**Autonomous disinfection spraying robot**

**Who and why**
- Cleaning contractors in stations, clinics and schools need rooms disinfected without staff standing in the mist.
- We are a specialist maker and sell through dealers, who also service the machine.
- Middle price class: cost matters, but less than uptime.

**What it must do**
- Drive itself through halls and give off a mist to all sides; droplets no larger than 10 micrometres, so surfaces stay dry.
- Mist output: 2.5 L/h or more, leaving at least 1.1 m above the floor.
- Carry 16 L (16 kg) of disinfectant.
- Run 4.5 h per charge on a 24 V system, at 150 W on average, with the mist on for three quarters of the time.

**Where it works**
- Turns on the spot in a 700 mm aisle; no taller than 1.4 m; no heavier than 65 kg empty.
- Travels at 0.8 m/s or more, takes ramps of 1 in 8 and sills of 8 mm, and stands still on the ramp with no power.
- Detects people's legs and luggage, and stops before a stair from full speed.
- Latching emergency stop to ISO 13850.

**Must mate with**
- Our wall dock: three sprung pins one above the other, 20 mm apart, the middle one 132 mm above the floor and positive.

**Care**
- Resists common disinfectants; no leak may reach the electrics.
- Empties into a 300 mm bucket with a flat battery.
- Limescale can be removed in a dealer's workshop.

**Volume and making**
- 1,000 a year.
- We assemble, wire and test in house. Regional suppliers offer machining, casting, plastics, rubber, sheet metal, extrusion, coating, welding and electronics.

**Design reasoning**

## What the brief asks of the wheels

I plan for 55 kg empty and 71 kg full, or 697 N.

- Ramp of 1 in 8 (7.1 degrees): 697 × sin 7.1° = 86 N, or 86 × 0.085 / 2 = 3.7 N m a wheel on 170 mm tyres.
- Sill of 8 mm under 50 mm castors: the front pair carries about 163 N and needs 1.08 times that, 176 N, or 7.5 N m a wheel for a moment.
- Ramp foot: with castor rows 350 apart, a wheel midway must drop 175 × 0.125 / 2 = 10.9 mm to stay on the floor.

## Main choices

| Question | Taken | Rejected, and why |
|---|---|---|
| Making the mist | Ultrasonic discs, 110 W | Compressed-air nozzle: at about five parts air to one of liquid by weight and 3 bar, some 400 W before losses; the battery lasts under 2 h |
| Drive axle | Through the middle | At the rear castors' line: the front sweeps 258 + 175 = 433 mm radius, or 866 mm, in a 700 aisle |
| Wheel mounting | Sprung drive wheels, unsprung swivel castors | All rigid: the drive wheels hang 10.9 mm clear at the ramp's foot |
| Tank | Above the mist chamber | In the base: too low to drain into a 300 mm bucket without power |
| Lidar | In a slot 235 to 272 above the floor | On the mast, over 1.2 m up: its level scan misses luggage |

## Driving, springing and holding

Each drive wheel is a direct-drive hub motor, with no gearbox. The bought stator and magnet ring leave a 0.5 mm air gap, so spigoted covers centre the rim on its bearings.

| In the load path | Needed | Given |
|---|---|---|
| Motor | 3.7 N m on the ramp, 7.5 on the sill | 6 rated, 15 peak |
| Brake, gripping without current | 3.7 N m | 5 N m |
| Bearings 6003 and 6002 | 155 and 193 N with all the weight on two wheels | small loads for these sizes |
| Axle, C45, at its 14 mm flats | twice that load: 697 N × 45 mm / 376 mm³ = 83 MPa | well below yield |
| Ball bush, two to a rod | 348 N × 60 mm / 2 rods / 30 mm = 348 N | 410 N; exceeded, at up to 697 N, if a hard shove stands all the weight on one wheel: the two must stand 697 × 60 / 2 / 410 = 51 mm apart, or be larger |

The aluminium carrier slides on two 12 mm rods, 15 mm down and 5 up, between rubber stops. Each spring gives 25 mm × 2.85 N/mm = 71 N. With the wheel units' own weight, the drive wheels press on the floor with 370 N. The sill then asks a grip of 176 / 370 = 0.48. At the ramp's foot 246 N remain, and 86 N asks 0.35.

## Seeing through the posts

Three 40 mm posts carry the deck over the lidar's slot. The front one stands close behind the lidar and hides 54 degrees to the rear. Both rear posts lie within that shadow, so the posts leave 306 degrees clear. All cables that cross the slot run inside the posts.

Four laser sensors look down 35 degrees through the same slot. They see an edge 420 mm or more ahead of the first wheel.

## From liquid to mist

The tank's clear area, about 808 cm², times 199.5 mm of depth gives 16.1 L, less 0.07 L where the cover's finger wells dip in. Liquid falls through a normally shut solenoid valve and a float valve into the chamber, where ten discs at 1.7 MHz lie under about 30 mm of it. An overflow at 412 above the floor acts long before liquid reaches the fan's weir at 454.

The fan blows across the chamber and up a chimney through the tank into a 70 mm mast. Condensate runs back the same way. Four arms spread the mist to all sides, so the robot needn't turn to cover a room.

Tank and cover are welded. The chamber hangs on threaded inserts and comes off for descaling. Below it a drip tray leads its leaks past the electrics in the base through a hose.

## Pieces, materials and processes

| Pieces | Material | Process and what it asks |
|---|---|---|
| Floor plate 6; top plate and deck 5 | S235 | Laser cut, tapped, powder coated; flat, so no dies |
| Uprights, brackets, strap, cradles | S235, 2 and 3 | Laser cut and bent; inside radius equals thickness |
| Posts | 6063 | Extruded, with screw ports in the profile |
| Carriers, saddles | 6061 | Sawn and milled; both bush seats in one set-up |
| Rims, hub covers | 6061 | Turned; seat and spigot in one chucking |
| Axles; guide rods | C45; hardened shafting | Turned; axle journals ground |
| Shells, skirt, housing, lids, head | ABS | Injection moulded; bosses, laps and snap edges come with the form |
| Tank, cover, chamber, strainer | PP | Injection moulded; PP suits disinfectants and welds |
| Baffle | 316 | Laser cut, bent, passivated |
| Mast | PVC | Sawn from tube |
| Tyres; cap | natural rubber; silicone | Pressed |
| Gasket, filter | foam | Die cut |

Bought: motor parts, brakes, bearings, castors, battery, driver, computer, sensors, atomizer, fan, valves, pump and switches, and the loose hand pump, which the model leaves out. Three boards of our own handle power, control and mist.

## Stopping and wiring

Two relays in series feed the drives, one on each contact of the stop button. Either contact also lets the brakes grip. The key's third position opens the brakes, so a stopped robot can be pushed.

Power runs on the left of the battery and most signals on the right; each motor's cable keeps to its own side. It leaves through the hollow axle and hangs free over the suspension's travel. The mist module and the front shell each have one plug on a service loop.

## Building and servicing

1. Build the wheel units on the bench; press the rods into the floor plate.
2. Fit castors, uprights, strap and driver; lower the wheel units and springs over the rods.
3. Close the frame with the top plate, which already carries posts, lidar and computer.
4. Plug in and fit the front shell; add deck, drip tray and skirt, and plug in their leads from the open rear.
5. Slide in the battery from behind; plug in and close the rear shell.
6. Lower the leak-tested mist module. A post on the deck bars it the wrong way round, and four screws, reached through the skirt, hold it.
7. Add grille, mast and lids.

For service the module lifts out by two finger wells under the lids. Two hoses pull out behind the grille to empty tank and chamber.

## Check against the brief

| Target | Verdict |
|---|---|
| Droplets 10 µm; 2.5 L/h; to all sides | To be tested; about 3 µm expected at 1.7 MHz, and ten discs at about 0.3 L/h |
| Outlet above 1.1 m; height 1.4 m | Met: 1.22 and 1.242 m |
| 16 L | Met, but barely: about 16.0 L at a level 4 mm below the weld. The moulding's tolerance can undo that, so the fill mark must rise 2 mm, for some 0.15 L |
| 4.5 h at 150 W | Missed once the pack has lost 5%: 28 Ah × 25.2 V / 150 W = 4.7 h when new, and the robot parks at 22 V with charge left. A larger pack must go in, and the 150 W is to be tested. Without pauses in the mist, ratings add up to 165 W before the wheels, and 4.5 h is missed |
| 700 mm aisle | Met: the spare key, hanging behind, sweeps a 572 mm circle |
| 65 kg | Met: 55 kg |
| 0.8 m/s | Met: 90 rpm gives 0.8 m/s, where the driver's limit is set; the motors reach 112 rpm |
| Ramp, sill | Torque met; missed crosswise, where the castors lift at an estimated 6.6 degrees and the ramp has 7.1, and downhill, where a stop for an obstacle lifts them too; ride to be tested, since the wheels rise only 5 mm and the robot rocks over crest and sill |
| Holding without power | Met: 10 N m against 7.3 |
| Legs and luggage | To be tested. The lidar is blind to the rear, so the robot backs only at 0.3 m/s after a stop, and a fourth ultrasonic sensor looks out through the rear shell, above the rating plate; whether it covers the lidar's shadow has to be tested |
| Stairs | To be tested: from 1 m/s it would need up to 405 of the 420 mm, which is too close. The driver therefore limits it to 0.8 m/s, which asks at most 0.8 × 405 = 324 mm |
| ISO 13850 | Missed on height: the button sits 361 mm up, and the standard gives 0.6 to 1.7 m. It must move up to the housing or mast; where its contacts fit, and how the key's push position, which opens the brakes past it, can comply, has to be worked out. The rest is to be tested |
| Dock | Heights and polarity met: strips at 112, 132 and 152 mm, the middle one positive. Contact to be tested, since the strips lie 8.5 mm behind the bumper's front |
| Disinfectants | To be tested |
| Leaks | Missed for the mist board: it hangs below tank and chamber gasket with only the cradle's flange over it and its face open, though every module is leak-tested. It must get a splash-tight case: 41 mm lie between its face and the chamber's wall, but nine leads cross them, so the case and its cable outlets have to be worked out |
| Bucket, flat battery | Missed in part: the tank, 495 up, drains by gravity to its last 3 mm, but the chamber's pump needs power. A hand pump for its hose comes in the box; whether that draws through the dead one has to be tested |
| Descaling | Met: with the module out, its leads unplugged and the tank's tap unclipped, eight screws free the chamber |
| Middle price | Not costed; moulds, bought parts and assembly have to be priced at 1,000 a year |

Two weak points in its stance can't stay. The castors stand only 160 mm apart across the robot: beyond an estimated 6.6 degrees of cross slope the upper ones lift and it leans on its springs; pushed harder, it heels 2.7 degrees, onto a drive wheel's stop. And an empty robot brakes at 117.6 N / 55 kg = 2.14 m/s², hardly below the estimated 2.15 at which castors lift. Down the ramp, the driver's stop for an obstacle asks 1.5 + 9.81 × sin 7.1° = 2.71 m/s², and they do lift. Softer springs must leave more weight on the castors, so that neither a 1 in 8 ramp taken crosswise nor a stop, downhill too, lifts them; how soft has to be worked out, since it costs grip on the sill.

The model that follows has neither the softer springs nor the mist board's case yet, nor the higher stop button, the larger pack, the relieved bushes and the raised fill mark. All must be in, and the hand pump proven, before we release the robot; if the pump fails, a flat battery leaves liquid in the chamber.

design.py (build123d, millimetres) builds the pieces and their assembly, and ends with product, the parts list, where each made piece names the folder of its shop programs. Its other words: bodies: what moves as one, the first standing still; joins: how the copies of a body hold; joints: a tree, each at 0 in the pose drawn; holds_by: the pair that keeps a setting, or hand, or load; stops: copies that meet at the end of a range; rolls: how it runs on the floor; springs: their two ends; cables: drawn only; order: each copy with the way it comes from, and how far; show: about six seconds of the product at work; along: threaded on before the wire is fixed; in_place: wound, tied or threaded where it sits; carries: the load of its use; yearly: how many are made in a year; spec: the ratings, loads, sizes and flows of such a product; drives: what moves each axis; tools: tool points with their payload; tolerances: datums, sizes and fits that matter, by piece. Part 1 of 5:

FILE: design.py
"""Autonomous disinfection spraying robot: a round differential-drive chassis under an ultrasonic mist module.

z is up, +y the way it drives. Shells and the mist module have their origin on the floor, under the mast.
"""
import functools
import math

from build123d import *


SIDES = (-1, 1)
WALL = 3  # ABS shells
DRAFT = math.tan(math.radians(1))

# Base shells
BASE_R = 250
SHELL_FOOT, SHELL_EDGE, SHELL_TOP = 37, 229, 235
SHELL_TUCK, SHELL_TUCK_Z = 4, 48  # the foot curls in
LIP_R = 208
SEAM = 0.4
RING_W, RING_R, RING_GAP = 12, 251, 3
RING_LOW, RING_HIGH = 89, 320
GROOVE_R = 247
LEAD_HOLE, LANE_X = 9.5, 75  # a 2-pole XH plug passes the hole; the harness runs along both sides of the battery
SHELL_SCREW_X, SHELL_SCREW_Z = 208, (119, 203)
FRONT_SCREWS, FRONT_SCREW_Z = [(-150, 184), (-52, 234), (52, 234), (150, 184)], 62
RECESS_D = 9
RANGER_Z, RANGER_D, RANGER_BEZEL, RANGER_L = 197, 38, 47, 24
RANGER_PANEL, RANGER_NUT = 4.1, (46, 4)
LABEL_ANGLE, LABEL_H, LABEL_Z, LABEL_T = 53, 64, 107, 0.5  # it ends under the rear sensor's bezel
CONTACT_W, CONTACT_H, CONTACT_Z, CONTACT_PITCH = 64, 56, 132, 20  # level with the dock's three pins
CONTACT_SCREW_X, CONTACT_SEAT = 42, 230
BUMPER_R, BUMPER_TOP, BUMPER_ANGLE = 258, 53, 176
BUMPER_LEAD_Z = 47

# Frame
FLOOR_Z, FLOOR_T, FLOOR_R = 70, 6, 243
FLOOR_TOP = FLOOR_Z + FLOOR_T
PLATE_Z, PLATE_T, PLATE_R = 217, 5, 238
PLATE_TOP = PLATE_Z + PLATE_T
DECK_Z, DECK_R = 275, 243
DECK_TOP = DECK_Z + PLATE_T
UPRIGHT_T, UPRIGHT_H, UPRIGHT_X, UPRIGHT_Y = 3, PLATE_Z - FLOOR_TOP, 172, 112
UPRIGHT_W, UPRIGHT_FLANGE, UPRIGHT_EAR = 44, 26, 42
UPRIGHT_HOLE, UPRIGHT_PITCH = 16, 24
UPRIGHT_Z = FLOOR_TOP + UPRIGHT_H / 2
UPRIGHT_SCREWS = [(i * (UPRIGHT_X + k * UPRIGHT_PITCH / 2), j * (UPRIGHT_Y + UPRIGHT_HOLE)) for i in SIDES for j in SIDES for k in SIDES]
REAR_SCREWS = [(i * SHELL_SCREW_X, UPRIGHT_Y, z) for i in SIDES for z in SHELL_SCREW_Z]
SHELL_SCREWS = {-1: REAR_SCREWS, 1: REAR_SCREWS + [(x, y, FRONT_SCREW_Z) for x, y in FRONT_SCREWS]}
SHEET_T = 2
CLINCH = {3: (4.2, 6.3, 1.5), 4: (5.4, 7.9, 2), 6: (8.7, 11, 4)}  # self-clinching nuts: hole, body, height
BRACKET_W, BRACKET_FOOT, BRACKET_DROP, BRACKET_HOLE = 16, 21, 15, 14
BRACKET_SCREWS = [(x, y - BRACKET_HOLE) for x, y in FRONT_SCREWS]
CASTORS = [(x, y) for y in (-175, 175) for x in (-80, 80)]
DRAIN_AT, DRAIN_WAY_D = (-125, 190), 20
BUMPER_LEAD_AT, LEAD_NOTCH_W, GUARD_T, GUARD_LIP = (125, 199), 16, 1.5, 2  # the notch is open to the front, so the lead comes and goes with the shell

# Cliff sensors stand on the deck and look out through the lidar's slot, at the floor 414 ahead of their lenses
CLIFFS = {"right": (198, 85, 90), "front": (0, 208, 90), "left": (-198, 85, 90), "rear": (-38, -208, -90)}  # lens, and its heading
CLIFF, CLIFF_DIP, CLIFF_LENS_H, CLIFF_PITCH, CLIFF_THREAD, CLIFF_SOCKET_X = (36, 20, 12), 35, 10, 26, 5, 9
CLIFF_FOOT, CLIFF_HOLE, CLIFF_HOLE_PITCH = 18, 11, 22
BEAM_W, BEAM_START, BEAM_END, BEAM_OPEN = 16, 4, 33, 50  # the beam's way through deck and band, from the lens; near the deck's edge it runs out

# Lidar slot
POST_W, POST_WALL, POST_R, POST_PORTS, POST_THREAD = 40, 2.5, 4, 29, 14
POST_L = DECK_Z - PLATE_TOP
POSTS = [(-118, -122), (118, -122), (0, 114)]
POST_PORT_SPOTS = [(i * POST_PORTS / 2, j * POST_PORTS / 2) for i in SIDES for j in SIDES]
POST_SCREWS = [(x + u, y + v) for x, y in POSTS for u, v in POST_PORT_SPOTS]
POST_CABLE_D = 26
COVER_R, COVER_T, COVER_STANDOFF = 206, 3, 10
COVER_Z = PLATE_TOP + COVER_STANDOFF
COVER_SCREWS = [(i * 165, j * 85) for i in SIDES for j in SIDES]
LIDAR_Y, LIDAR_D, LIDAR_BASE, LIDAR_HEAD_D, LIDAR_H = 170, 64, 21, 48, 46
LIDAR_PORTS = [(22 * math.cos(math.radians(a)), 22 * math.sin(math.radians(a))) for a in (90, 210, 330)]
LIDAR_SCREWS = [(x, LIDAR_Y + y) for x, y in LIDAR_PORTS]

# Hub motors: z runs outward along the axle from the wheel's middle
TRACK, TYRE_D, TYRE_W, TYRE_CROWN = 370, 170, 46, 9
AXLE_Z = TYRE_D / 2
RIM_D, RIM_BORE, RIM_W, SPIGOT_PLAY = 146, 128, 38, 0.02
HUB_COVER_D, HUB_COVER_T, HUB_SPIGOT, HUB_PCD, HUB_SCREWS, HUB_THREAD = 145, 4, 2, 137, 6, 10
HUB_PORTS = [(HUB_PCD / 2 * math.cos(2 * math.pi * k / HUB_SCREWS), HUB_PCD / 2 * math.sin(2 * math.pi * k / HUB_SCREWS)) for k in range(HUB_SCREWS)]
STATOR_D, STATOR_BORE, STATOR_L, STATOR_SLOTS, MAGNET_BORE, MAGNETS = 115, 72, 25, 27, 116, 30
STATOR_WEB, STATOR_SEAT_Z, STATOR_HOLE, STATOR_GRIP = (3, 7), 2, 20, 0.03
INNER_BEARING, INNER_BEARING_Z = (17, 35, 10), -23  # 6003
OUTER_BEARING, OUTER_BEARING_Z = (15, 32, 9), 10  # 6002
SEAL_D, SEAL_OD, SEAL_W, SEAL_Z = 17, 30, 7, -31.5
INNER_BOSS_D, OUTER_BOSS_D, BEARING_FLOAT, BEARING_GRIP = 44, 40, 0.3, 0.02  # the outer rings turn, so their seats are N7
INNER_JOURNAL, OUTER_JOURNAL = INNER_BEARING[0] - 0.02, OUTER_BEARING[0] - 0.02  # the inner rings stand still: they slide on, with retaining compound
AXLE_END, AXLE_COLLAR_D, AXLE_SEAT_D, AXLE_SEAT_FLAT, AXLE_FLATS = -79, 22, STATOR_HOLE + STATOR_GRIP, 8.5, 14
AXLE_BORE, AXLE_BORE_END, AXLE_EXIT_D, AXLE_EXIT_Z = 9, -11, 7, -15
ENCODER_D, READER_R, READER_PITCH = 50, 30, 10
BRAKE_D, BRAKE_BORE, BRAKE_THREAD, BRAKE_BODY, BRAKE_PLATE = 80, 46, 8, 14.5, 2
BRAKE_DISC_D, BRAKE_DISC_T, BRAKE_DISC_PLAY, BRAKE_SQUARE, BRAKE_SQUARE_L = 64, 3, 0.1, 38, 7.5  # the disc slides on a square of the inner cover's boss
BRAKE_PORTS = [(32 * math.cos(math.radians(a)), 32 * math.sin(math.radians(a))) for a in (120, 180, 240)]  # above the axle

# Suspension
ROD_X, ROD_Y, ROD_D, ROD_PLAY, ROD_THREAD = 125, 48, 12, 0.04, 22
ROD_SEAT, ROD_GRIP, ROD_TOP_SEAT, ROD_SPIGOT_L = 9, 0.02, 9.1, 4.5  # one spigot is pressed into the floor plate, the other locates the top plate
RODS = [(i * ROD_X, j * ROD_Y) for i in SIDES for j in SIDES]
CARRIER_W, CARRIER_L, CARRIER_H, CARRIER_THREAD = 30, 128, 68, 15
CARRIER_FOOT, CARRIER_WAY = 52, 13
FORK_H, FORK_W, FORK_LEAD = 12, 17.05, 0.5  # the carrier's fork aims the axle, within 0.15 degree
CARRIER_Z = AXLE_Z + AXLE_FLATS / 2
CARRIER_TOP = CARRIER_Z + CARRIER_H
SADDLE_L, SADDLE_H, SADDLE_PITCH, SADDLE_NIP, SADDLE_SLOT = 50, 12, 34, 0.2, 17.5
SADDLE_Z = -FORK_H - SADDLE_NIP
FLAT_Z = ROD_X - TRACK / 2
FLAT_L = CARRIER_W + 0.2
BUSH_OD, BUSH_L, BUSH_PLAY, BUSH_LEAD = 21, 30, 0.15, 0.4  # LM12UU; the seat's play takes up the rods' pitch, and is filled with retaining compound
TRAVEL, DROOP = 5, 15  # the foot of an 8 degree ramp takes 12 of droop; pushed sideways, it heels 2.7 degrees and then stands on a drive wheel
BUFFER_D, BUFFER_T, BUFFER_BORE = 22, 5, 11.4
CARRIER_STEP = FLOOR_TOP + BUFFER_T + DROOP - CARRIER_Z
SLEEVE_D, SLEEVE_WALL, SLEEVE_Z = 16, 1.5, CARRIER_TOP + TRAVEL + BUFFER_T
SPRING_D, SPRING_WIRE, SPRING_COILS, SPRING_FREE = 29, 2.5, 7.5, 82  # 2.85 N/mm, 71 N as fitted: the drive wheels carry half the full weight, to push the castors up a 10 mm step
SPRING_L = PLATE_Z - CARRIER_TOP

# Swivel castors, 50 x 20 on a 60 mm plate
CASTOR_D, CASTOR_W, CASTOR_PLATE, CASTOR_T, CASTOR_HOLES, CASTOR_TRAIL = 50, 20, 60, 2, 48, 23
CASTOR_HUB, CASTOR_AXLE, CASTOR_RACE, CASTOR_RACE_H = 25, 6, 40, 8
CASTOR_SCREWS = [(x + i * CASTOR_HOLES / 2, y + j * CASTOR_HOLES / 2) for x, y in CASTORS for i in SIDES for j in SIDES]

# Battery and electronics
BATTERY, BATTERY_Y = (130, 236, 100), -20  # it slides out to the rear, between the harness's two lanes
BATTERY_PLAY, BATTERY_SOCKET, STRAP_W, STRAP_END = 1, (30, 75), 130, 85
BATTERY_PAD, PAD_FITTED = (110, 50, 3), 2
STRAP_SCREWS = [(i * 77, j * 36) for i in SIDES for j in SIDES]
HATCH, HATCH_SCREW_X, HATCH_Y = (176, 40, 3), 78, BATTERY[1] / 2 + BATTERY_PLAY / 2
HATCH_FEET = [(i * HATCH_SCREW_X, BATTERY_Y + j * (HATCH_Y - BRACKET_HOLE)) for j in SIDES for i in SIDES]
CLAMP, CLAMP_WALL, CLAMP_Y, CLAMP_Z = (14, 16, 36), 2, 55, 144
DRIVER, DRIVER_Y, DRIVER_PLUG_Y = (124, 96, 32), 160, -36
DRIVER_ROW = DRIVER_Y + DRIVER_PLUG_Y
DRIVER_PORTS = [(i * 70, j * 30) for i in SIDES for j in SIDES]
DRIVER_SCREWS = [(x, DRIVER_Y + y) for x, y in DRIVER_PORTS]
COMPUTER = (110, 110, 28)
COMPUTER_SCREWS = [(i * 62, j * 40) for i in SIDES for j in SIDES]
BOARD_T, BOARD_STANDOFF, BOARD_EDGE, BOARD_CORNER = 1.6, 8, 5, 3
POWER_BOARD, POWER_AT = (126, 120), (-134, -133, 146)  # it stands upright beside the battery
BOARD_FOOT, BOARD_FOOT_HOLES = 26, [(17, j * 42) for j in SIDES]
BOARD_FOOT_SCREWS = [(POWER_AT[0] + x, POWER_AT[1] + y) for x, y in BOARD_FOOT_HOLES]
CONTROL_BOARD, CONTROL_Y = (140, 76), -150
MIST_BOARD, MIST_Z = (100, 70), 440
POWER_PLUGS = {"charge": (-50, 38), "battery": (-48, -42), "driver": (48, -42), "module": (18, 0), "key": (14, 12), "stop": (-2, 0), "computer": (48, 28), "control": (-20, 42),
               "left brake": (55, -14), "right brake": (44, -14)}
CONTROL_PLUGS = {"left ranger": (32, 30), "driver": (16, 30), "computer": (0, 30), "front ranger": (-16, 30), "right ranger": (-32, 30), "bumper": (-48, 30),
                 "cliff": (-56, 11), "supply": (38, -31), "rear ranger": (18, -31), "rear strips": (0, -31), "front strip": (-14, -31), "high ring": (-28, -31)}
MIST_PLUGS = {"atomizer": (-35, 20), "tank level": (28, 28), "display": (0, 28), "supply": (30, -27), "bus": (15, -28), "feed": (0, -28), "drain": (-14, -28), "chamber level": (41, 10), "fan": (-30, -28)}
CONVERTER = (78, 76, 28)
SHELL_PLUG_AT, SHELL_PLUG, SHELL_PLUG_PITCH = (58, 150), (28, 22, 14), 42
SHELL_PLUG_SCREWS = [(SHELL_PLUG_AT[0] + i * SHELL_PLUG_PITCH / 2, SHELL_PLUG_AT[1]) for i in SIDES]
RADIO_AT, RADIO_PITCH = (80, -190), 60
RADIO_SCREWS = [(RADIO_AT[0] + i * RADIO_PITCH / 2, RADIO_AT[1]) for i in SIDES]
SOCKET_AT, SOCKET_PITCH, SOCKET_Z = (-88, 187), 28, 22  # ahead of the drip tray
SOCKET_SCREWS = [(SOCKET_AT[0], SOCKET_AT[1] + j * SOCKET_PITCH / 2) for j in SIDES]

# Skirt
BAND_Z, BAND_TOP, BAND_LEDGE, BAND_FLANGE_R, BAND_WALL = 272, RING_HIGH - RING_W / 2, 309, 222, 4
BAND_SCREW_R, BAND_SCREW_COUNT = 232, 6
BAND_SCREWS = [(BAND_SCREW_R * math.cos(2 * math.pi * k / BAND_SCREW_COUNT), BAND_SCREW_R * math.sin(2 * math.pi * k / BAND_SCREW_COUNT)) for k in range(BAND_SCREW_COUNT)]
GLUE_GAP, BAND_LEAD = 0.5, 0.8  # the skirt's spigot lies in elastic adhesive
SKIRT_KEYS, SKIRT_KEY, SKIRT_KEY_PLAY = (0, 90, 180), (243.6, 2.4, 3.5), 0.25  # three radial keys (inner radius, width, height) centre and clock it at any shrinkage
SKIRT_Z, SKIRT_TOP, SKIRT_R, SKIRT_BORE_R = RING_HIGH + RING_W / 2, 428, 249.3, 244.8
SKIRT_X, SKIRT_Y, SKIRT_CORNER, SKIRT_RIM, SKIRT_BLEND = 171.5, 176.5, 20.5, 3, 9
NOTCH_Z, NOTCH_LOW, NOTCH_HIGH = 401, 107, 127
KEYHOLE_Y, KEYHOLE_Z, KEYHOLE_L, KEYHOLE_H = 137, 373, 20, 10
PANEL_HOLE = 22.3  # IEC 60947-5-1 panel hole
STOP_Y, STOP_Z, STOP_TILT, LEGEND_D, LEGEND_T = -220, 361, 1, 60, 1
STOP_HEAD, STOP_RISE, STOP_TRAVEL = 30, 24, 4
KEY_Z, KEY_BEZEL, KEY_SEAT, KEY_PANEL = 294, 30, -250.2, 5.2
KEY_EYE, KEY_RING_R, KEY_SAG = 26, 7, 1.4

# Housing of the mist module
HOUSING_FOOT, HOUSING_SEAM, HOUSING_TOP, HOUSING_LAP = 392, 527, 732, 6
HOUSING_X, HOUSING_Y, LEAN = 161, 166, 0.02  # half sizes at the top; the walls lean in
HOUSING_EDGE, HOUSING_BROW = 16, 28
WELL_X, WELL_FRONT, LEDGE_Z = 134, 128, 718
GRIP_Z, GRIP_Y, NICHE_X = 673, -146, 92
MOUTH_X, MOUTH_Y = 110, (-126, 108)
HOUSING_SCREWS = [(i * 120, y) for i in SIDES for y in (-115, 100)]
LID_TOP, LID_T, LID_BROW, LID_LIP, LID_GAP = 725, 2.5, 21, 705, 0.5
LID_MAGNET, KEEPER, LID_RIB_X, LID_RIB_Y = (8, 4), (10, 1), 64, (WELL_FRONT - 9, -136)
LID_MAGNETS = [(i * LID_RIB_X, y) for i in SIDES for y in LID_RIB_Y]
WINDOW_W, WINDOW_L, WINDOW_Z, WINDOW_T = 13, 115, 622, 1.5
DISPLAY_W, DISPLAY_H, DISPLAY_Z = 138, 62, 485
GRILLE_W, GRILLE_H, GRILLE_Z, GRILLE_T, GRILLE_SEAT, GRILLE_HOOK = 154, 98, 454, 2, 1.5, 12
SLOT_L, SLOT_H, SLOT_PITCH, SLOT_COLUMNS, SLOT_ROWS, SLOT_LOW = 42, 3.4, 6.4, 47.5, (13, 10, 13), 413
FINGER_W, FINGER_H = 44, 13
FINGER_DEPTH = 11
HOOK_W, HOOK_TAPER = 16, math.tan(math.radians(4))
FILTER, FILTER_NOTCH, FILTER_DROP, FILTER_RIM, FILTER_GRIP = (141, 86, 5), (23.5, 23), 1, 0.6, 1
WEEP_AT, TAB_SLOT_AT = (98, 406), (137, 433)

# Tank and mist chamber
MODULE_Y = 9
PP_WALL = 2.5
TANK_X, TANK_Y, TANK_R, TANK_Z, TANK_TOP = 155, 148, 22, 495, 704
TANK_COVER_TOP = TANK_TOP + PP_WALL
WELD_RIB, WELD_MELT, FLASH_TRAP = 3, 1.5, 2  # hot-plate butt weld: the cover's rib, what the two ribs lose together, and the room for the bead
WELD_Z = TANK_TOP - WELD_RIB
FULL_Z = 697  # 16 L
CHIMNEY_R, CHIMNEY_FOOT, MAST_Z, SOCKET_TOP = 31, 41, 650, 718
MAST_RIBS, MAST_RIB_W, MAST_RIB_H = 6, 1.6, 10
FILL_AT, FILL_D, NECK_D, NECK_TOP, STRAINER_H = (64, -80), 50, 72, 716, 30
BREATHERS, BREATHER_D = 4, 3.5  # inside the filler's neck, under the cap
VENT_AT, VENT_D, VENT_H = (-66, 0), 12, 4
SCUPPER_X, SCUPPER_W = 84, 20
HOLD_X, HOLD, HOLD_CURB = MOUTH_X, (50, 90, 14), 3  # a well for the fingers under each side of the housing's mouth
PILOT, BOSS_D, BOSS_H = 3.3, 8.6, 16  # for 4.2 tapping screws
INSERT_D, INSERT_L, INSERT_BOSS = 5, 8, 10  # heat-set M4
CHAMBER_X, CHAMBER_Y, CHAMBER_R, CHAMBER_Z, CHAMBER_FLANGE = 98, 121, 14, 335, 17
GASKET_T, GASKET_FITTED, GASKET_W, GASKET_EAR, GASKET_STOP, GASKET_HOLE = 6, 3.6, 7, 15, 8, 8.4
CHAMBER_TOP = TANK_Z - GASKET_FITTED
CHAMBER_FLOOR = CHAMBER_Z + PP_WALL
CHAMBER_SIDE_SCREW, CHAMBER_END_SCREW = (108, 55), (65, 131)
CHAMBER_SCREWS = [(i * x, MODULE_Y + j * y) for x, y in (CHAMBER_SIDE_SCREW, CHAMBER_END_SCREW) for i in SIDES for j in SIDES]
CRADLE_X, CRADLE_Y, CRADLE_FLANGE, CRADLE_EAR, CRADLE_FOOT = 150, 122, 27, 172, 150
CRADLE_SCREWS = [(i * 134, j * 100) for i in SIDES for j in SIDES]
DECK_BRACKET_H, DECK_BRACKET_L, DECK_BRACKET_FOOT, FLARE_L, FLARE_ANGLE = 104, 296, 26, 14, 30
SEAT_PLAY = 1  # a side, between cradle and deck bracket, for the powder and the tank's shrinkage
DECK_BRACKET_X = CRADLE_X + SEAT_PLAY
DECK_BRACKET_SCREWS = [(i * 166, j * 100) for i in SIDES for j in SIDES]
BAFFLE_W, BAFFLE_SPAN, BAFFLE_H, BAFFLE_END, BAFFLE_T = 84, 92, 28, 66, 1
BAFFLE_SCREWS = [(0, j * 58) for j in SIDES]
ATOMIZER, ATOMIZER_X, ATOMIZER_EAR, ATOMIZER_LEAD, DISC_PITCH = (76, 196, 30), -42, 106, -88, 38
ATOMIZER_SCREWS = [(ATOMIZER_X, MODULE_Y + j * ATOMIZER_EAR) for j in SIDES]
VALVE_AT, VALVE_D, VALVE_PIVOT, FLOAT_D, FLOAT_L = FILL_AT, 16, 420, 44, 76  # a socket spanner reaches its nut through the filler
FEED_L = 40
TANK_SWITCH_AT, CHAMBER_SWITCH_AT, SWITCH_D, BUNG_D = (-130, 135), (62, 98), 8, 23  # the tank's switch comes out through the bung's hole
TANK_DRAIN_AT, CHAMBER_DRAIN_AT = (130, 135), (18, -50)
OVERFLOW_AT, OVERFLOW_D, OVERFLOW_Z = (18, 30), 14, 412  # near the middle, where the liquid doesn't slosh
TAP_X, TAP_D, TAP_L, TAP_REACH = 54, 16, 60, 15
GROMMET_Y, GROMMET_Z, GROMMET_D = (-35, 0), 460, 20
FAN_Z, FAN_Y, FAN_S, FAN_T, FAN_PITCH, FAN_BORE, FAN_HUB, WEIR = 444, -128, 80, 25, 71.5, 76, 35, 48
FAN_PORTS = [(i * FAN_PITCH / 2, j * FAN_PITCH / 2) for i in SIDES for j in SIDES]
DRIP_X, DRIP_Y, DRIP_H, DRIP_T, DRIP_R, DRIP_COLLAR = 146, 168, 16, 1.5, 20, 30
DRIP_Z = DECK_TOP + 0.1  # on its tape
KEY_POST_AT, KEY_POST_L = (-76, POSTS[0][1]), 80  # turned back to front, the module's chamber stands on this post

# Mast and head
MAST_D, MAST_WALL, MAST_TOP = 70, 2.5, 1174
COLLAR_W, COLLAR_R, COLLAR_KNEE, COLLAR_TOP_W, COLLAR_TOP = 100, 28, 729, 78, 760
HEAD_Z, HEAD_ANGLE, HEAD_WALL, HEAD_CROWN = 1164, 32, 2.2, 1223
ARM_ROOT, ARM_TIP, ARM_BLEND, ARM_ROUND, ARM_EDGE = 40, 25, 38, 5, 1.9
ARM_UNDER, ARM_OVER = [(55, 1186), (160, 1219)], [(153, 1242), (40, HEAD_CROWN)]


# Sketches and cutters that many pieces share

def outline(points, plane=Plane.XZ):
    """A polygon on a plane; a third number rounds that corner."""
    turn = sum(a[0] * b[1] - b[0] * a[1] for a, b in zip(points, points[1:] + points[:1]))
    with BuildSketch(plane) as sketch:
        Polygon(*[p[:2] for p in (points if turn > 0 else points[::-1])], align=None)
        for x, y, *radius in points:
            if radius:
                fillet(sketch.vertices().sort_by_distance((x, y, 0))[0], radius[0])
    return sketch.sketch


def pad(z, half_x, half_y, radius, y=0, x=0, plane=Plane.XY):
    """A rounded rectangle, z off a plane."""
    with BuildSketch(plane.offset(z)) as sketch:
        with Locations((x, y)):
            RectangleRounded(2 * half_x, 2 * half_y, radius)
    return sketch.sketch


def peg(start, way, length, d, d_end=None):
    """A pin, boss or bore from a point along a direction; it tapers to d_end."""
    plane = Plane(start, z_dir=way)
    return Solid.make_cone(d / 2, d_end / 2, length, plane) if d_end else Solid.make_cylinder(d / 2, length, plane)


def pilot(start, way, depth):
    """A cored hole for a tapping screw."""
    return peg(start, way, depth, PILOT + 0.15, PILOT - 0.15)


def block(x, y, z):
    """A box between three pairs of coordinates."""
    return Solid.make_box(*(abs(b - a) for a, b in (x, y, z)), Plane((min(x), min(y), min(z))))


def drilling(start, way, d, depth, thread=0, thread_depth=0):
    """A drilled hole with its 118 degree point, and the thread at its mouth."""
    end = Vector(start) + Vector(way).normalized() * depth
    hole = peg(start, way, depth, d).fuse(Solid.make_cone(d / 2, 0, 0.3 * d, Plane(end, z_dir=way)))
    return hole.fuse(peg(start, way, thread_depth, thread)) if thread else hole


def folded(path, t):
    """The section of bent sheet on the XZ plane: path is its middle line, with bends of inside radius t."""
    ways = [(Vector(b) - Vector(a)).normalized() for a, b in zip(path, path[1:])]
    faces = {1: [], -1: []}
    for k, point in enumerate(path):
        near = ways[max(k - 1, 0):k + 1]
        across = sum((Vector(-w.Y, w.X) for w in (near[0], near[-1])), Vector()) * (t / 2 / (1 + near[0].dot(near[-1])))
        for side, corners in faces.items():
            corner = Vector(point) + across * side
            radius = [t if near[0].cross(near[1]).Z * side > 0 else 2 * t] if len(near) == 2 else []
            corners.append((corner.X, corner.Y, *radius))
    return outline(faces[1] + faces[-1][::-1])


def fourfold(quarter):
    """Corners of an outline that repeats every 90 degrees."""
    return [(x * c - y * s, x * s + y * c, *radius) for c, s in ((1, 0), (0, 1), (-1, 0), (0, -1)) for x, y, *radius in quarter]


def board_ports(size):
    return [(i * (size[0] / 2 - BOARD_EDGE), j * (size[1] / 2 - BOARD_EDGE)) for i in SIDES for j in SIDES]


def wall_plane(side, z, x=0):
    """The housing's front (1) or rear (-1) face at a height: z points out of it, y up along it."""
    return Plane((x, side * (HOUSING_Y + LEAN * (HOUSING_TOP - z)), z), x_dir=(-side, 0, 0), z_dir=(0, side, LEAN))


UP, DOWN = (0, 0, 1), (0, 0, -1)
CUT, KEEP = Mode.SUBTRACT, Mode.INTERSECT
STOP_SEAT = Plane((0, STOP_Y, STOP_Z), x_dir=(1, 0, 0), z_dir=(0, -1, math.tan(math.radians(STOP_TILT))))
KEY_PLANE = Plane((0, KEY_SEAT, KEY_Z), x_dir=(1, 0, 0), z_dir=(0, -1, 0))
FAN_PLANE = Plane((0, FAN_Y, FAN_Z), x_dir=(1, 0, 0), z_dir=(0, -1, 0))
CONTROL_SCREWS = [(x, CONTROL_Y + y) for x, y in board_ports(CONTROL_BOARD)]
CLIFF_PLACES = [Location((x, y, DECK_TOP), (0, 0, heading)) for x, y, heading in CLIFFS.values()]
BEAM = Vector(1, 0, 0).rotate(Axis.Y, CLIFF_DIP)
CLIFF_SEAT = Plane(Vector(0, 0, CLIFF_LENS_H) - BEAM * CLIFF[2], x_dir=(0, 1, 0), z_dir=BEAM)  # the sensor's back, on its bracket
CLIFF_PORTS = [(side * CLIFF_PITCH / 2, 0) for side in SIDES]
CLIFF_TIP = CLIFF_SEAT.from_local_coords((0, CLIFF[1] / 2, -SHEET_T / 2))
CLIFF_KNEE = CLIFF_TIP.X - (CLIFF_TIP.Z - SHEET_T / 2) * math.tan(math.radians(CLIFF_DIP))
CLIFF_FEET = [(CLIFF_KNEE - CLIFF_HOLE, side * CLIFF_HOLE_PITCH / 2) for side in SIDES]
CLIFF_SCREWS = [tuple((place * Pos(x, y)).position)[:2] for place in CLIFF_PLACES for x, y in CLIFF_FEET]


def beam_way(place, end=BEAM_END):
    """The slot that a cliff sensor looks through, down past deck and band."""
    with BuildPart() as way:
        extrude(pad(1, (end - BEAM_START) / 2, BEAM_W / 2, BEAM_W / 2 - 1, x=(end + BEAM_START) / 2), BAND_Z - DECK_TOP - 2)
    return place * way.part


# The skin

def shell_line(inset):
    """The base shell's profile from its foot to its lip, inset from the outside."""
    r, groove, low, high = BASE_R - inset, GROOVE_R - inset, RING_LOW - RING_W / 2 - inset, RING_LOW + RING_W / 2 + inset
    return [(r - SHELL_TUCK, SHELL_FOOT), (r, SHELL_TUCK_Z, 20 - inset), (r, low - 0.3), (groove, low), (groove, high), (r, high + 0.3),
            (r, SHELL_EDGE - inset, 6 - inset), (LIP_R, SHELL_TOP - inset)]


def half_shell(side):
    """The front (1) or rear (-1) half of the base, with its recessed screw bosses and the rangers' seats."""
    screws = SHELL_SCREWS[side]
    with BuildPart() as bosses:
        for x, y, z in screws:
            add(peg((x, side * y, z), (0, side, 0), 50, RECESS_D + 4, RECESS_D + 6))
        add(peg((0, 0, 0), UP, SHELL_TOP, 2 * BASE_R - WALL), mode=KEEP)
    with BuildPart() as shell:
        revolve(outline(shell_line(0) + shell_line(WALL)[::-1]), Axis.Z, 180)
        add(block((-300, 300), (-1, SEAM / 2), (0, 300)), mode=CUT)
    with BuildPart() as half:
        add(shell.part, rotation=(0, 0, 90 - 90 * side))
        add(bosses.part)
        for x, y, z in screws:
            add(peg((x, side * (y + WALL), z), (0, side, 0), 50, RECESS_D - 0.5, RECESS_D + 1.3), mode=CUT)
            add(peg((x, side * (y - 1), z), (0, side, 0), 5, 4.5), mode=CUT)
        add(peg((-300, 0, RANGER_Z), (1, 0, 0), 600, RANGER_D + 0.4), mode=CUT)
    return half.part


def make_rear_shell():
    with BuildPart() as shell:
        add(half_shell(-1))
        add(peg((0, -230, RANGER_Z), (0, -1, 0), 30, RANGER_D + 0.3, RANGER_D + 0.9), mode=CUT)
        add(peg((0, -230, RING_LOW), (0, -1, 0), 30, LEAD_HOLE), mode=CUT)  # the light strips' leads
    return shell.part


def make_front_shell():
    with BuildPart() as shell:
        add(half_shell(1))
        for side in SIDES:  # bosses for the charging block
            add(peg((side * CONTACT_SCREW_X, CONTACT_SEAT, CONTACT_Z), (0, 1, 0), 14.5, BOSS_D, BOSS_D + 0.4))
            add(pilot((side * CONTACT_SCREW_X, CONTACT_SEAT, CONTACT_Z), (0, 1, 0), 13.5), mode=CUT)
        extrude(pad(-230, CONTACT_W / 2 + 0.3, CONTACT_H / 2 + 0.3, 5, y=CONTACT_Z, plane=Plane.XZ), 30, dir=(0, 1, 0), mode=CUT)
        add(peg((0, 230, RANGER_Z), (0, 1, 0), 30, RANGER_D + 0.3, RANGER_D + 0.9), mode=CUT)
        for x, z in ((BUMPER_LEAD_AT[0], BUMPER_LEAD_Z), (LANE_X, RING_LOW)):  # leads of bumper and light strip
            add(peg((x, 200, z), (0, 1, 0), 45, LEAD_HOLE), mode=CUT)
    return shell.part


def make_label():
    with BuildPart() as label:
        section = outline([(BASE_R, 0), (BASE_R + LABEL_T, 0), (BASE_R + LABEL_T, LABEL_H), (BASE_R, LABEL_H)])
        revolve(section, Axis.Z, LABEL_ANGLE)
    return label.part


def make_base_cover():
    with BuildPart() as cover:
        with BuildSketch():
            Circle(COVER_R)
            with Locations(*POSTS):
                RectangleRounded(POST_W + 1, POST_W + 1, POST_R, mode=CUT)
            with Locations((0, LIDAR_Y + 20)):
                SlotCenterToCenter(40, LIDAR_D + 1, rotation=90, mode=CUT)
            with Locations(*COVER_SCREWS):
                Circle(2.25, mode=CUT)
        extrude(amount=COVER_T)
    return cover.part


def post_void():
    """Corners of the cable way in the post's profile: a cross between the four screw ports."""
    far, near = POST_W / 2 - POST_WALL, POST_PORTS - POST_W / 2 + 1
    return fourfold([(far, near, 1), (near, near, 4), (near, far, 1)])


def make_post():
    with BuildPart() as post:
        extrude(pad(0, POST_W / 2, POST_W / 2, POST_R), POST_L)
        extrude(outline(post_void(), Plane.XY), POST_L, mode=CUT)
        with Locations(*POST_PORT_SPOTS):
            Hole(2.1)
        with Locations(*[(x, y, z) for x, y in POST_PORT_SPOTS for z in (0, POST_L)]):
            Hole(2.5, POST_THREAD)  # M5
    return post.part


def make_skirt_band():
    foot, bore, (inner, width, height) = BASE_R - 1, GROOVE_R + GLUE_GAP, SKIRT_KEY
    with BuildPart() as key:  # a rib up the wall, with a tapered tip over the ledge
        rows = [(DECK_Z, inner - 0.3, width + 0.6), (BAND_LEDGE + height - 1.5, inner, width), (BAND_LEDGE + height, inner + 0.3, width - 1.2)]
        loft([pad(z, (bore + 0.5 - r) / 2, w / 2, 0.3, x=(bore + 0.5 + r) / 2) for z, r, w in rows], ruled=True)
    with BuildPart() as band:
        revolve(outline([(BAND_FLANGE_R, BAND_Z), (foot, BAND_Z, 4), (BASE_R, BAND_TOP), (bore + BAND_LEAD, BAND_TOP), (bore, BAND_TOP - BAND_LEAD), (bore - 0.2, BAND_LEDGE),
                         (BASE_R - BAND_WALL, BAND_LEDGE), (foot - BAND_WALL, DECK_Z), (BAND_FLANGE_R, DECK_Z)]), Axis.Z)
        add([Rot(0, 0, angle) * key.part for angle in SKIRT_KEYS])
        add([beam_way(place) for place in CLIFF_PLACES], mode=CUT)
        add(peg((0, KEY_SEAT, KEY_Z), (0, 1, 0), 3, KEY_BEZEL + 1, KEY_BEZEL + 2))  # flat seats for the key switch and its nut
        add(block((-15, 15), (KEY_SEAT + KEY_PANEL, KEY_SEAT + 2.5), (BAND_Z + 2, BAND_LEDGE - 1)))
        add(peg((0, KEY_SEAT - 1, KEY_Z), (0, 1, 0), 10, PANEL_HOLE), mode=CUT)
        with BuildSketch(Plane.XY.offset(BAND_Z)):  # radial slots take up the moulding's shrinkage
            with PolarLocations(BAND_SCREW_R, BAND_SCREW_COUNT):
                SlotOverall(7, 4.6)
        extrude(amount=DECK_Z - BAND_Z, mode=CUT)
    return band.part


def skirt_loft(inset):
    """The flare from the round band to the square housing; inset is a share of the wall, 1 for the inside."""
    r, rim = SKIRT_R - inset * (SKIRT_R - SKIRT_BORE_R), inset * SKIRT_RIM
    x, y, corner = SKIRT_X - SKIRT_CORNER, SKIRT_Y - SKIRT_CORNER, SKIRT_CORNER - rim
    on_circle = lambda a: (r * math.cos(math.radians(a)), r * math.sin(math.radians(a)), SKIRT_Z)
    low, high = [], []
    for k, (i, j) in enumerate([(1, 1), (-1, 1), (-1, -1), (1, -1)]):
        on_corner = lambda a, i=i, j=j: (i * x + corner * math.cos(math.radians(a)), j * y + corner * math.sin(math.radians(a)), SKIRT_TOP)
        a, half = 90 * k + 45, SKIRT_BLEND / 2
        low += [Edge.make_three_point_arc(*map(on_circle, turns)) for turns in ((a - half, a, a + half), (a + half, a + 45, a + 90 - half))]
        high += [Edge.make_three_point_arc(*map(on_corner, (a - 45, a, a + 45))), Edge.make_line(on_corner(a + 45), on_corner(a + 45, -j, i))]
    return Solid.make_loft([Wire(low), Wire(high)], ruled=True)


def skirt_form(inset):
    """The flare with its dip under the grille and the upright seat of the stop button."""
    wall, seat = inset * WALL, STOP_SEAT.offset(-inset * WALL)
    dip = [(-NOTCH_LOW - wall / 2, NOTCH_Z - wall, 8 + wall), (NOTCH_LOW + wall / 2, NOTCH_Z - wall, 8 + wall), (2 * NOTCH_HIGH - NOTCH_LOW + wall / 2, 2 * SKIRT_TOP - NOTCH_Z - wall),
           (NOTCH_LOW - 2 * NOTCH_HIGH - wall / 2, 2 * SKIRT_TOP - NOTCH_Z - wall)]
    with BuildPart() as form:
        add(skirt_loft(inset))
        extrude(outline(dip, Plane.XZ.offset(150)), 120, dir=(0, -1, 0), mode=CUT)
        add(peg(seat.origin, seat.z_dir, 40, LEGEND_D + 2 + 2 * wall, LEGEND_D + 4.5 + 2 * wall), mode=CUT)
        add(peg(seat.origin, -seat.z_dir, 40, LEGEND_D + 4 - 2 * wall, LEGEND_D + 8 - 2 * wall))
    return form.part


def skirt_room(inset):
    """What the skirt encloses, open to the band below and to the housing above."""
    rim, r = inset * SKIRT_RIM, SKIRT_R - inset * (SKIRT_R - SKIRT_BORE_R)
    with BuildPart() as room:
        add(skirt_form(inset))
        add(peg((0, 0, SKIRT_Z), DOWN, 30, 2 * r, 2 * r + 0.6))
    return room.part


def skirt_mouth(more):
    """The opening that the housing stands in."""
    grown = lambda z: (SKIRT_TOP - z) * DRAFT / 2 - SKIRT_RIM + 0.2 + more
    with BuildPart() as mouth:
        loft([pad(z, SKIRT_X + grown(z), SKIRT_Y + grown(z), SKIRT_CORNER + grown(z)) for z in (HOUSING_FOOT - 10, SKIRT_TOP + 1)])
    return mouth.part


def make_skirt():
    half, top = (SKIRT_KEY[1] + SKIRT_KEY_PLAY) / 2, BAND_LEDGE + SKIRT_KEY[2] + 0.5
    flank = [(half + 0.6, BAND_LEDGE), (half, BAND_LEDGE + 0.8), (half - 0.05, top)]
    with BuildPart() as notch:  # for a key of the band
        extrude(outline(flank + [(-y, z) for y, z in flank[::-1]], Plane.YZ.offset(SKIRT_KEY[0])), BASE_R - SKIRT_KEY[0], dir=(1, 0, 0))
    with BuildPart() as skirt:
        add(skirt_form(0))
        add(peg((0, 0, SKIRT_Z), DOWN, SKIRT_Z - BAND_LEDGE, 2 * GROOVE_R, 2 * GROOVE_R - 0.4))  # floor of the light groove, and spigot
        add(skirt_room(1), mode=CUT)
        add(skirt_mouth(0), mode=CUT)
        add([Rot(0, 0, angle) * notch.part for angle in SKIRT_KEYS], mode=CUT)
        add(peg(STOP_SEAT.offset(1).origin, -STOP_SEAT.z_dir, 6, PANEL_HOLE), mode=CUT)
        add(peg((0, -240, RING_HIGH), (0, -1, 0), 12, LEAD_HOLE), mode=CUT)  # the light strip's lead
        with BuildSketch(Plane.YZ):  # key holes for the module's screws
            with Locations(*[(side * KEYHOLE_Y, KEYHOLE_Z) for side in SIDES]):
                SlotOverall(KEYHOLE_L, KEYHOLE_H)
        extrude(amount=BASE_R, both=True, mode=CUT)
    return skirt.part


@functools.cache
def housing_form(inset):
    """The tank housing as one solid, inset from its outside, running on below its foot."""
    sizes = lambda z: (HOUSING_X - inset + LEAN * (HOUSING_TOP - z), HOUSING_Y - inset + LEAN * (HOUSING_TOP - z))
    low, high = HOUSING_FOOT - 20, HOUSING_TOP - inset
    with BuildPart() as form:
        with BuildSketch(Plane.XY.offset(low)):
            Rectangle(*(2 * s for s in sizes(low)))
        extrude(amount=high - low, taper=math.degrees(math.atan(LEAN)))
        fillet(form.edges().group_by(Axis.Z)[-1].filter_by(Axis.X), HOUSING_BROW - inset)
        fillet([e for e in form.edges() if abs(e.center().X) > 100 and e.center().Z > low + 1], HOUSING_EDGE - inset)
    return form.part


def housing_hull(inset):
    """The housing less the well of the lids and the hand recess at the rear."""
    half, out = WELL_X + inset, lambda z: (z - LEDGE_Z) * DRAFT
    with BuildPart() as hull:
        add(housing_form(inset))
        loft([pad(z, half + out(z), 160 + out(z), 10 + inset, y=WELL_FRONT + inset - 160) for z in (LEDGE_Z - inset, HOUSING_TOP + 5)], mode=CUT)
        with BuildPart(mode=CUT):
            recess = [(-half - out(GRIP_Z) + 0.3, GRIP_Z - inset, 8 + inset), (half + out(GRIP_Z) - 0.3, GRIP_Z - inset, 8 + inset), (half - 0.3, LEDGE_Z + 1), (0.3 - half, LEDGE_Z + 1)]
            extrude(outline(recess, Plane.XZ.offset(200)), 80, dir=(0, 1, 0))
            side = [(GRIP_Y + inset, GRIP_Z + 6 - inset, 3 + inset), (GRIP_Y + inset + 1, LEDGE_Z + 5), (-200, LEDGE_Z + 5), (-200, GRIP_Z - 12 - inset)]
            extrude(outline(side, Plane.YZ), 200, both=True, mode=KEEP)
    return hull.part


def make_upper_housing():
    front = wall_plane(1, WINDOW_Z)
    with BuildPart() as housing:
        add(housing_hull(0))
        add(housing_hull(WALL), mode=CUT)
        add(block((-200, 200), (-200, 200), (0, HOUSING_SEAM + 0.4)), mode=CUT)
        with BuildPart(mode=CUT):  # lap over the lower housing
            add(housing_form(1.4))
            add(block((-200, 200), (-200, 200), (0, HOUSING_SEAM + HOUSING_LAP)), mode=KEEP)
        extrude(pad(LEDGE_Z + 1, MOUTH_X, (MOUTH_Y[1] - MOUTH_Y[0]) / 2, 15, y=sum(MOUTH_Y) / 2), -5, mode=CUT)
        with Locations(*[(x, y, LEDGE_Z) for x, y in HOUSING_SCREWS]):
            Hole(2.3, 5)
        add([peg((x, y, LEDGE_Z), DOWN, KEEPER[1], KEEPER[0] + 0.3) for x, y in LID_MAGNETS], mode=CUT)  # seats of the magnets' keepers
        with BuildSketch(Plane((NICHE_X, GRIP_Y + 1.3, GRIP_Z + 9), x_dir=(1, 0, 0), z_dir=(0, -1, 0.03))):  # thumb niche
            with Locations((0, 30)):
                SlotOverall(60, 20, rotation=90)
        extrude(amount=4, mode=CUT)
        with BuildSketch(front):  # level window, on a ledge
            SlotOverall(WINDOW_L + 0.4, WINDOW_W + 0.4, rotation=90)
        extrude(amount=-WINDOW_T, mode=CUT)
        with BuildSketch(front):
            SlotOverall(WINDOW_L - 5, WINDOW_W - 5, rotation=90)
        extrude(amount=-5, mode=CUT)
    return housing.part


def grille_opening():
    with BuildPart() as opening:
        extrude(pad(1, GRILLE_W / 2 + 0.3, GRILLE_H / 2 - 3, 1, y=0.5, plane=wall_plane(-1, GRILLE_Z)), -WALL - 1.2)
    return opening.part


def make_lower_housing():
    rear, front = wall_plane(-1, GRILLE_Z), wall_plane(1, DISPLAY_Z)
    with BuildPart() as housing:
        add(housing_form(0))
        add(block((-200, 200), (-200, 200), (HOUSING_FOOT, HOUSING_SEAM - 0.4)), mode=KEEP)
        with BuildPart():  # lip under the upper housing
            add(housing_form(1.6))
            add(block((-200, 200), (-200, 200), (HOUSING_SEAM - 5, HOUSING_SEAM + HOUSING_LAP)), mode=KEEP)
        add(housing_form(WALL), mode=CUT)
        for side in SIDES:  # jambs that the grille's hooks catch behind
            inner, low, high = side * (GRILLE_W / 2 + 0.3), HOUSING_FOOT + 3 - GRILLE_Z, HOUSING_SEAM + HOUSING_LAP + 1 - GRILLE_Z
            jamb = [(inner + side * 0.6, low), (inner + side * 1.8, low), (inner + side * 3.2, high), (inner - side * 0.8, high)]
            extrude(outline(jamb, rear.offset(-2)), GRILLE_HOOK - 2, dir=-rear.z_dir)
        add(block((-200, 200), (-200, 200), (HOUSING_SEAM + HOUSING_LAP, HOUSING_TOP)), mode=CUT)
        extrude(pad(1, GRILLE_W / 2 + 0.3, GRILLE_H / 2 + 0.3, 3, plane=rear), -1 - GRILLE_SEAT, mode=CUT)
        add(grille_opening(), mode=CUT)
        extrude(pad(1, GRILLE_W / 2 - 1, 2, 1, y=-GRILLE_H / 2 - 1, plane=rear), -5, mode=CUT)  # drip slit under the grille
        extrude(pad(1, 7, 1.2, 1, plane=wall_plane(-1, TAB_SLOT_AT[1], TAB_SLOT_AT[0])), -5, mode=CUT)
        add(peg((WEEP_AT[0], -180, WEEP_AT[1]), (0, 1, 0), 15, 7), mode=CUT)
        extrude(pad(1, DISPLAY_W / 2 + 0.3, DISPLAY_H / 2 + 0.3, 3, plane=front), -1 - WINDOW_T, mode=CUT)
        extrude(pad(1, DISPLAY_W / 2 - 5, DISPLAY_H / 2 - 5, 3, plane=front), -5, mode=CUT)
    return housing.part


def hook_flanks():
    """The grille's hooks seen from the side: they narrow toward their tips."""
    return outline([(side * (HOOK_W / 2 + z * HOOK_TAPER), z) for side in SIDES for z in (-20, 20)[::side]], Plane.YZ)


FINGER_Y = GRILLE_H / 2 - 3 - FINGER_H / 2


def finger_recess(wall, top):
    """The grille's finger recess, grown by a wall."""
    with BuildPart() as recess:
        loft([pad(z, FINGER_W / 2 - 0.5 + wall + z / 4, FINGER_H / 2 - 1 + wall + z / 10, 1 + wall, y=FINGER_Y) for z in (top, -FINGER_DEPTH - wall)])
    return recess.part

def make_grille():
    """z points out of the housing; its back lies on z = 0."""
    catch, edge, sill = GRILLE_SEAT - GRILLE_HOOK, GRILLE_W / 2, FINGER_Y - FINGER_H / 2 + 2.5
    with BuildPart() as hood:  # it is open below, so that a fingertip hooks behind the plate
        add(finger_recess(1.5, 0))
        extrude(outline([(sill, 0), (sill + 2, -20), (0, -20), (0, 0)], Plane.YZ), FINGER_W, both=True, mode=CUT)
    with BuildPart() as grille:
        loft([pad(z, FILTER[0] / 2 + FILTER_RIM + z / 50, FILTER[1] / 2 + FILTER_RIM + z / 50, 4, y=-FILTER_DROP) for z in (0, -FILTER[2])])  # a frame grips the filter
        loft([pad(z, FILTER[0] / 2 - FILTER_GRIP - z / 50, FILTER[1] / 2 - FILTER_GRIP - z / 50, 3, y=-FILTER_DROP) for z in (0, -FILTER[2])], mode=CUT)
        extrude(pad(0, edge, GRILLE_H / 2, 3), GRILLE_T)
        add(hood.part)
        add(finger_recess(0, GRILLE_T), mode=CUT)
        with BuildSketch():
            for column, rows in zip((-1, 0, 1), SLOT_ROWS):
                with Locations(*[(column * SLOT_COLUMNS, SLOT_LOW - GRILLE_Z + row * SLOT_PITCH) for row in range(rows)]):
                    RectangleRounded(SLOT_L, SLOT_H, 0.8)
        extrude(amount=GRILLE_T, mode=CUT)
        with BuildPart():  # snap hooks, whose 35 degree ramps let go under a finger's pull
            hook = [(edge - 1.6, 0), (edge, 0), (edge + 0.2, catch), (edge + 0.9, catch - 1), (edge + 0.9, catch - 1.6), (edge - 0.2, catch - 5), (edge - 1.2, catch - 5)]
            for side in SIDES:
                extrude(outline([(side * x, z) for x, z in hook]), HOOK_W, both=True)
            extrude(hook_flanks(), GRILLE_W, both=True, mode=KEEP)
    return grille.part


def make_filter():
    with BuildPart() as foam:
        extrude(pad(0, FILTER[0] / 2, FILTER[1] / 2, 3), FILTER[2])
        extrude(pad(0, FILTER_NOTCH[0], FINGER_H, 2, y=FILTER_NOTCH[1] + FINGER_H), FILTER[2], mode=CUT)  # round the grille's finger recess
    return foam.part


def make_window():
    with BuildPart() as window:
        with BuildSketch():
            SlotOverall(WINDOW_L, WINDOW_W, rotation=90)
        extrude(amount=WINDOW_T)
    return window.part


def lid_line(inset):
    """The lid's side profile, from the front over the brow to the lip."""
    rear = -HOUSING_Y + inset
    return [(WELL_FRONT - LID_GAP, LID_TOP - inset), (rear, LID_TOP - inset, LID_BROW - inset), (rear - 0.05, LID_TOP - LID_BROW - 2)]


def make_right_lid():
    under, outer = LID_TOP - LID_T, WELL_X - LID_GAP - 0.5
    with BuildPart() as lid:
        extrude(outline(lid_line(0) + lid_line(LID_T)[::-1], Plane.YZ.offset(LID_GAP)), outer - LID_GAP, dir=(1, 0, 0))
        add(block((0, 200), (-200, 0), (0, LID_LIP)), mode=CUT)
        fillet(lid.edges().filter_by(Axis.Z).group_by(Axis.Y)[-1].sort_by(Axis.X)[-1], 10)
        for x, y, half_x, half_y in [(outer - 4, -10, 0.8, 122), *[(LID_RIB_X, y, 58, 0.8) for y in LID_RIB_Y]]:  # ribs that stand on the ledge
            loft([pad(under + 0.5, half_x, half_y, 0.5, y, x), pad(LEDGE_Z, half_x - 0.15, half_y - 0.15, 0.5, y, x)])
        for y in LID_RIB_Y:  # cups for the magnets
            add(peg((LID_RIB_X, y, LEDGE_Z), UP, under + 0.5 - LEDGE_Z, LID_MAGNET[0] + 2.8, LID_MAGNET[0] + 3.1))
            add(peg((LID_RIB_X, y, LEDGE_Z), UP, LID_MAGNET[1], LID_MAGNET[0] + 0.2, LID_MAGNET[0] + 0.1), mode=CUT)
        extrude(pad(LEDGE_Z, COLLAR_W / 2 + 1, COLLAR_W / 2 + 1, COLLAR_R + 1), 10, mode=CUT)
    return lid.part


def make_left_lid():
    with BuildPart() as lid:
        add(make_right_lid())
        mirror(about=Plane.YZ, mode=Mode.REPLACE)
    return lid.part


def collar_form(inset):
    rows = [(TANK_COVER_TOP - inset, COLLAR_W + 0.6, COLLAR_R + 0.3), (COLLAR_KNEE - inset / 5, COLLAR_W, COLLAR_R), (COLLAR_TOP - inset, COLLAR_TOP_W + inset / 2, COLLAR_R + 3)]
    with BuildPart() as form:
        loft([pad(z, w / 2 - inset, w / 2 - inset, r - inset) for z, w, r in rows], ruled=True)
    return form.part


def make_collar():
    with BuildPart() as rib:  # four ribs centre it on the mast and push the O-ring into its seat
        loft([pad(z, 8, half, 0.3, x=MAST_D / 2 + 8 + gap) for z, half, gap in ((SOCKET_TOP, 0.65, 0.45), (COLLAR_TOP - 1, 1, 0.08))])
        add(collar_form(WALL / 2), mode=KEEP)
    with BuildPart() as collar:
        add(collar_form(0))
        fillet(collar.edges().group_by(Axis.Z)[-1], 3)
        add(collar_form(WALL), mode=CUT)
        with PolarLocations(0, 4):
            add(rib.part)
        add(peg((0, 0, COLLAR_TOP - 5), UP, 10, MAST_D + 0.15), mode=CUT)
    return collar.part


def make_mast():
    with BuildPart() as mast:
        with BuildSketch():
            Circle(MAST_D / 2)
            Circle(MAST_D / 2 - MAST_WALL, mode=CUT)
        extrude(amount=MAST_TOP - MAST_Z)
    return mast.part


@functools.cache
def head_cross(inset, drafts=(-0.6, 1.4)):
    """The four arms in plan, blended into each other, drafted toward the socket."""
    sections = []
    for z, draft in zip((HEAD_Z - 10, HEAD_CROWN + 30), drafts):
        root, tip, far = ARM_ROOT / 2 - inset + draft, ARM_TIP / 2 - inset + draft - 1, ARM_UNDER[1][0] + 8 + inset
        quarter = [(far, -tip), (far, tip), (root, root, ARM_BLEND + inset - draft)]
        sections.append(outline(fourfold(quarter), Plane.XY.offset(z)))
    with BuildPart() as cross:
        loft(sections, ruled=True)
    return cross.part


def head_line(points, rise, reach=20):
    """An arm's underside or top, raised, and run on past its tip."""
    (r0, z0), (r1, z1) = sorted(points)
    return [(r0, z0 + rise), (r1 + reach, z1 + rise + reach * (z1 - z0) / (r1 - r0))]


def head_above(rise):
    """All that lies over the head's top, raised."""
    knee, tip = head_line(ARM_OVER, rise, 60)
    with BuildPart() as above:
        revolve(outline([(0, knee[1]), (*knee, 140), tip, (tip[0], tip[1] + 60), (0, tip[1] + 60)]), Axis.Z)
    return above.part


@functools.cache
def head_hull(inset):
    """The arms' troughs, inset from the outside, run on past the mouths and the top."""
    knee, tip = head_line(ARM_UNDER, inset * 1.1)
    neck = MAST_D / 2 + WALL
    foot = [(0, MAST_TOP + inset), (neck - 1.5, MAST_TOP + inset)] if inset else [(0, HEAD_Z), (neck - 0.3, HEAD_Z), (neck, MAST_TOP - 2)]
    with BuildPart() as hull:
        revolve(outline([*foot, (*knee, 30), tip, (tip[0], HEAD_CROWN + 50), (0, HEAD_CROWN + 50)]), Axis.Z)
        add(head_cross(inset), mode=KEEP)
        flanks = [face for face in hull.faces() if abs(face.normal_at().Z) < 0.05 and neck + 1 < math.hypot(face.center().X, face.center().Y) < ARM_UNDER[1][0]]
        keels = [edge for face in flanks for edge in face.edges() if edge.bounding_box().max.Z < HEAD_CROWN + 10]
        fillet(keels, ARM_ROUND - inset)
    return hull.part


def head_mouths(inset=0):
    """All that lies beyond the arms' ends, which slant between floor and top."""
    (low_r, low_z), (high_r, high_z), land = ARM_UNDER[1], ARM_OVER[0], HEAD_WALL + 0.6
    line = [(low_r, low_z - 20), (low_r, low_z + land), (high_r, high_z - land), (high_r, high_z + 20)]
    with BuildPart() as mouths:
        revolve(outline([(r - inset, z) for r, z in line] + [(2 * low_r, high_z + 20), (2 * low_r, low_z - 20)]), Axis.Z)
    return mouths.part


def make_head_bowl():
    with BuildPart() as bowl:
        add(head_hull(0))
        add(head_hull(HEAD_WALL), mode=CUT)
        add(head_mouths(), mode=CUT)
        add(head_above(-HEAD_WALL), mode=CUT)
        add(peg((0, 0, HEAD_Z), UP, MAST_TOP - HEAD_Z, MAST_D + 0.4, MAST_D + 0.1), mode=CUT)  # socket for the 70 mm tube
        add(peg((0, 0, HEAD_Z), UP, 20, MAST_D - 2 * MAST_WALL - 1), mode=CUT)
    return bowl.part


def make_head_top():
    with BuildPart() as top:
        add(head_cross(0))
        add(head_mouths(), mode=CUT)
        add(head_above(0), mode=CUT)
        add(head_above(-HEAD_WALL), mode=KEEP)
        crown = [face for face in top.faces() if face.normal_at().Z > 0.5]
        flanks = [face for face in top.faces() if abs(face.normal_at().Z) < 0.05 and math.hypot(face.center().X, face.center().Y) < ARM_OVER[0][0] - 1]
        fillet([edge for face in flanks for edge in face.edges() if any(edge in other.edges() for other in crown)], ARM_EDGE)
        with BuildPart():  # tongue that locates it in the bowl for welding
            add(head_cross(HEAD_WALL + 0.15))
            add(head_cross(HEAD_WALL + 1.6, (2.4, 0.4)), mode=CUT)
            add(head_above(-HEAD_WALL - 2), mode=KEEP)
            add(head_above(-1), mode=CUT)
            add(peg((0, 0, HEAD_Z), UP, 100, 2 * ARM_OVER[0][0] - 30), mode=KEEP)
    return top.part


# The frame

FLOOR_TAPS = {6: CASTOR_SCREWS, 5: STRAP_SCREWS, 4: DRIVER_SCREWS + BRACKET_SCREWS + HATCH_FEET}
PLATE_TAPS = {4: COVER_SCREWS + COMPUTER_SCREWS + SHELL_PLUG_SCREWS, 3: CONTROL_SCREWS}
DECK_TAPS = {6: [KEY_POST_AT], 5: DECK_BRACKET_SCREWS, 4: BAND_SCREWS + SOCKET_SCREWS + CLIFF_SCREWS, 3: RADIO_SCREWS}
CSK_D = 11.2  # ISO 10642 M5


def countersinks(z, way):
    """Through holes for the posts' screws, sunk from the face at z."""
    return [peg((x, y, z), way, PLATE_T, 5.5).fuse(peg((x, y, z), way, (CSK_D - 5.5) / 2, CSK_D, 5.5)) for x, y in POST_SCREWS]


def lead_notch(z, more=0):
    """The floor plate's notch for the bumper's lead, grown by so much."""
    with BuildSketch(Plane.XY.offset(z)) as notch:
        with Locations((BUMPER_LEAD_AT[0], BUMPER_LEAD_AT[1] + 18)):
            SlotCenterToCenter(40, LEAD_NOTCH_W + 2 * more, rotation=90)
    return notch.sketch


def make_floor_plate():
    wheel, notch = TRACK / 2, lead_notch(0)
    with BuildPart() as plate:
        with BuildSketch() as sketch:
            Circle(FLOOR_R)
            add(notch, mode=CUT)
            fillet(sketch.vertices().filter_by(lambda corner: corner.Y > BUMPER_LEAD_AT[1]), 1.5)
            for side in SIDES:  # a window for the motor's cable, the saddle, the brake and the wheel
                saddle, brake = CARRIER_FOOT / 2 + 2, BRAKE_D / 2 + 4
                window = [(ROD_X - 39, saddle, 6), (ROD_X + 13, saddle, 4), (ROD_X + 13, brake, 2), (wheel - 28, brake, 4), (wheel - 28, AXLE_Z + 5, 6), (wheel + 28, AXLE_Z + 5, 12)]
                add(outline([(side * x, y, r) for x, y, r in window] + [(side * x, -y, r) for x, y, r in window[::-1]], Plane.XY), mode=CUT)
            for d, spots in [(6.6, UPRIGHT_SCREWS), (5, BOARD_FOOT_SCREWS), (ROD_SEAT, RODS), (DRAIN_WAY_D, [DRAIN_AT]), *FLOOR_TAPS.items()]:
                with Locations(*spots):
                    Circle(d / 2, mode=CUT)
        extrude(amount=FLOOR_T)
    return plate.part
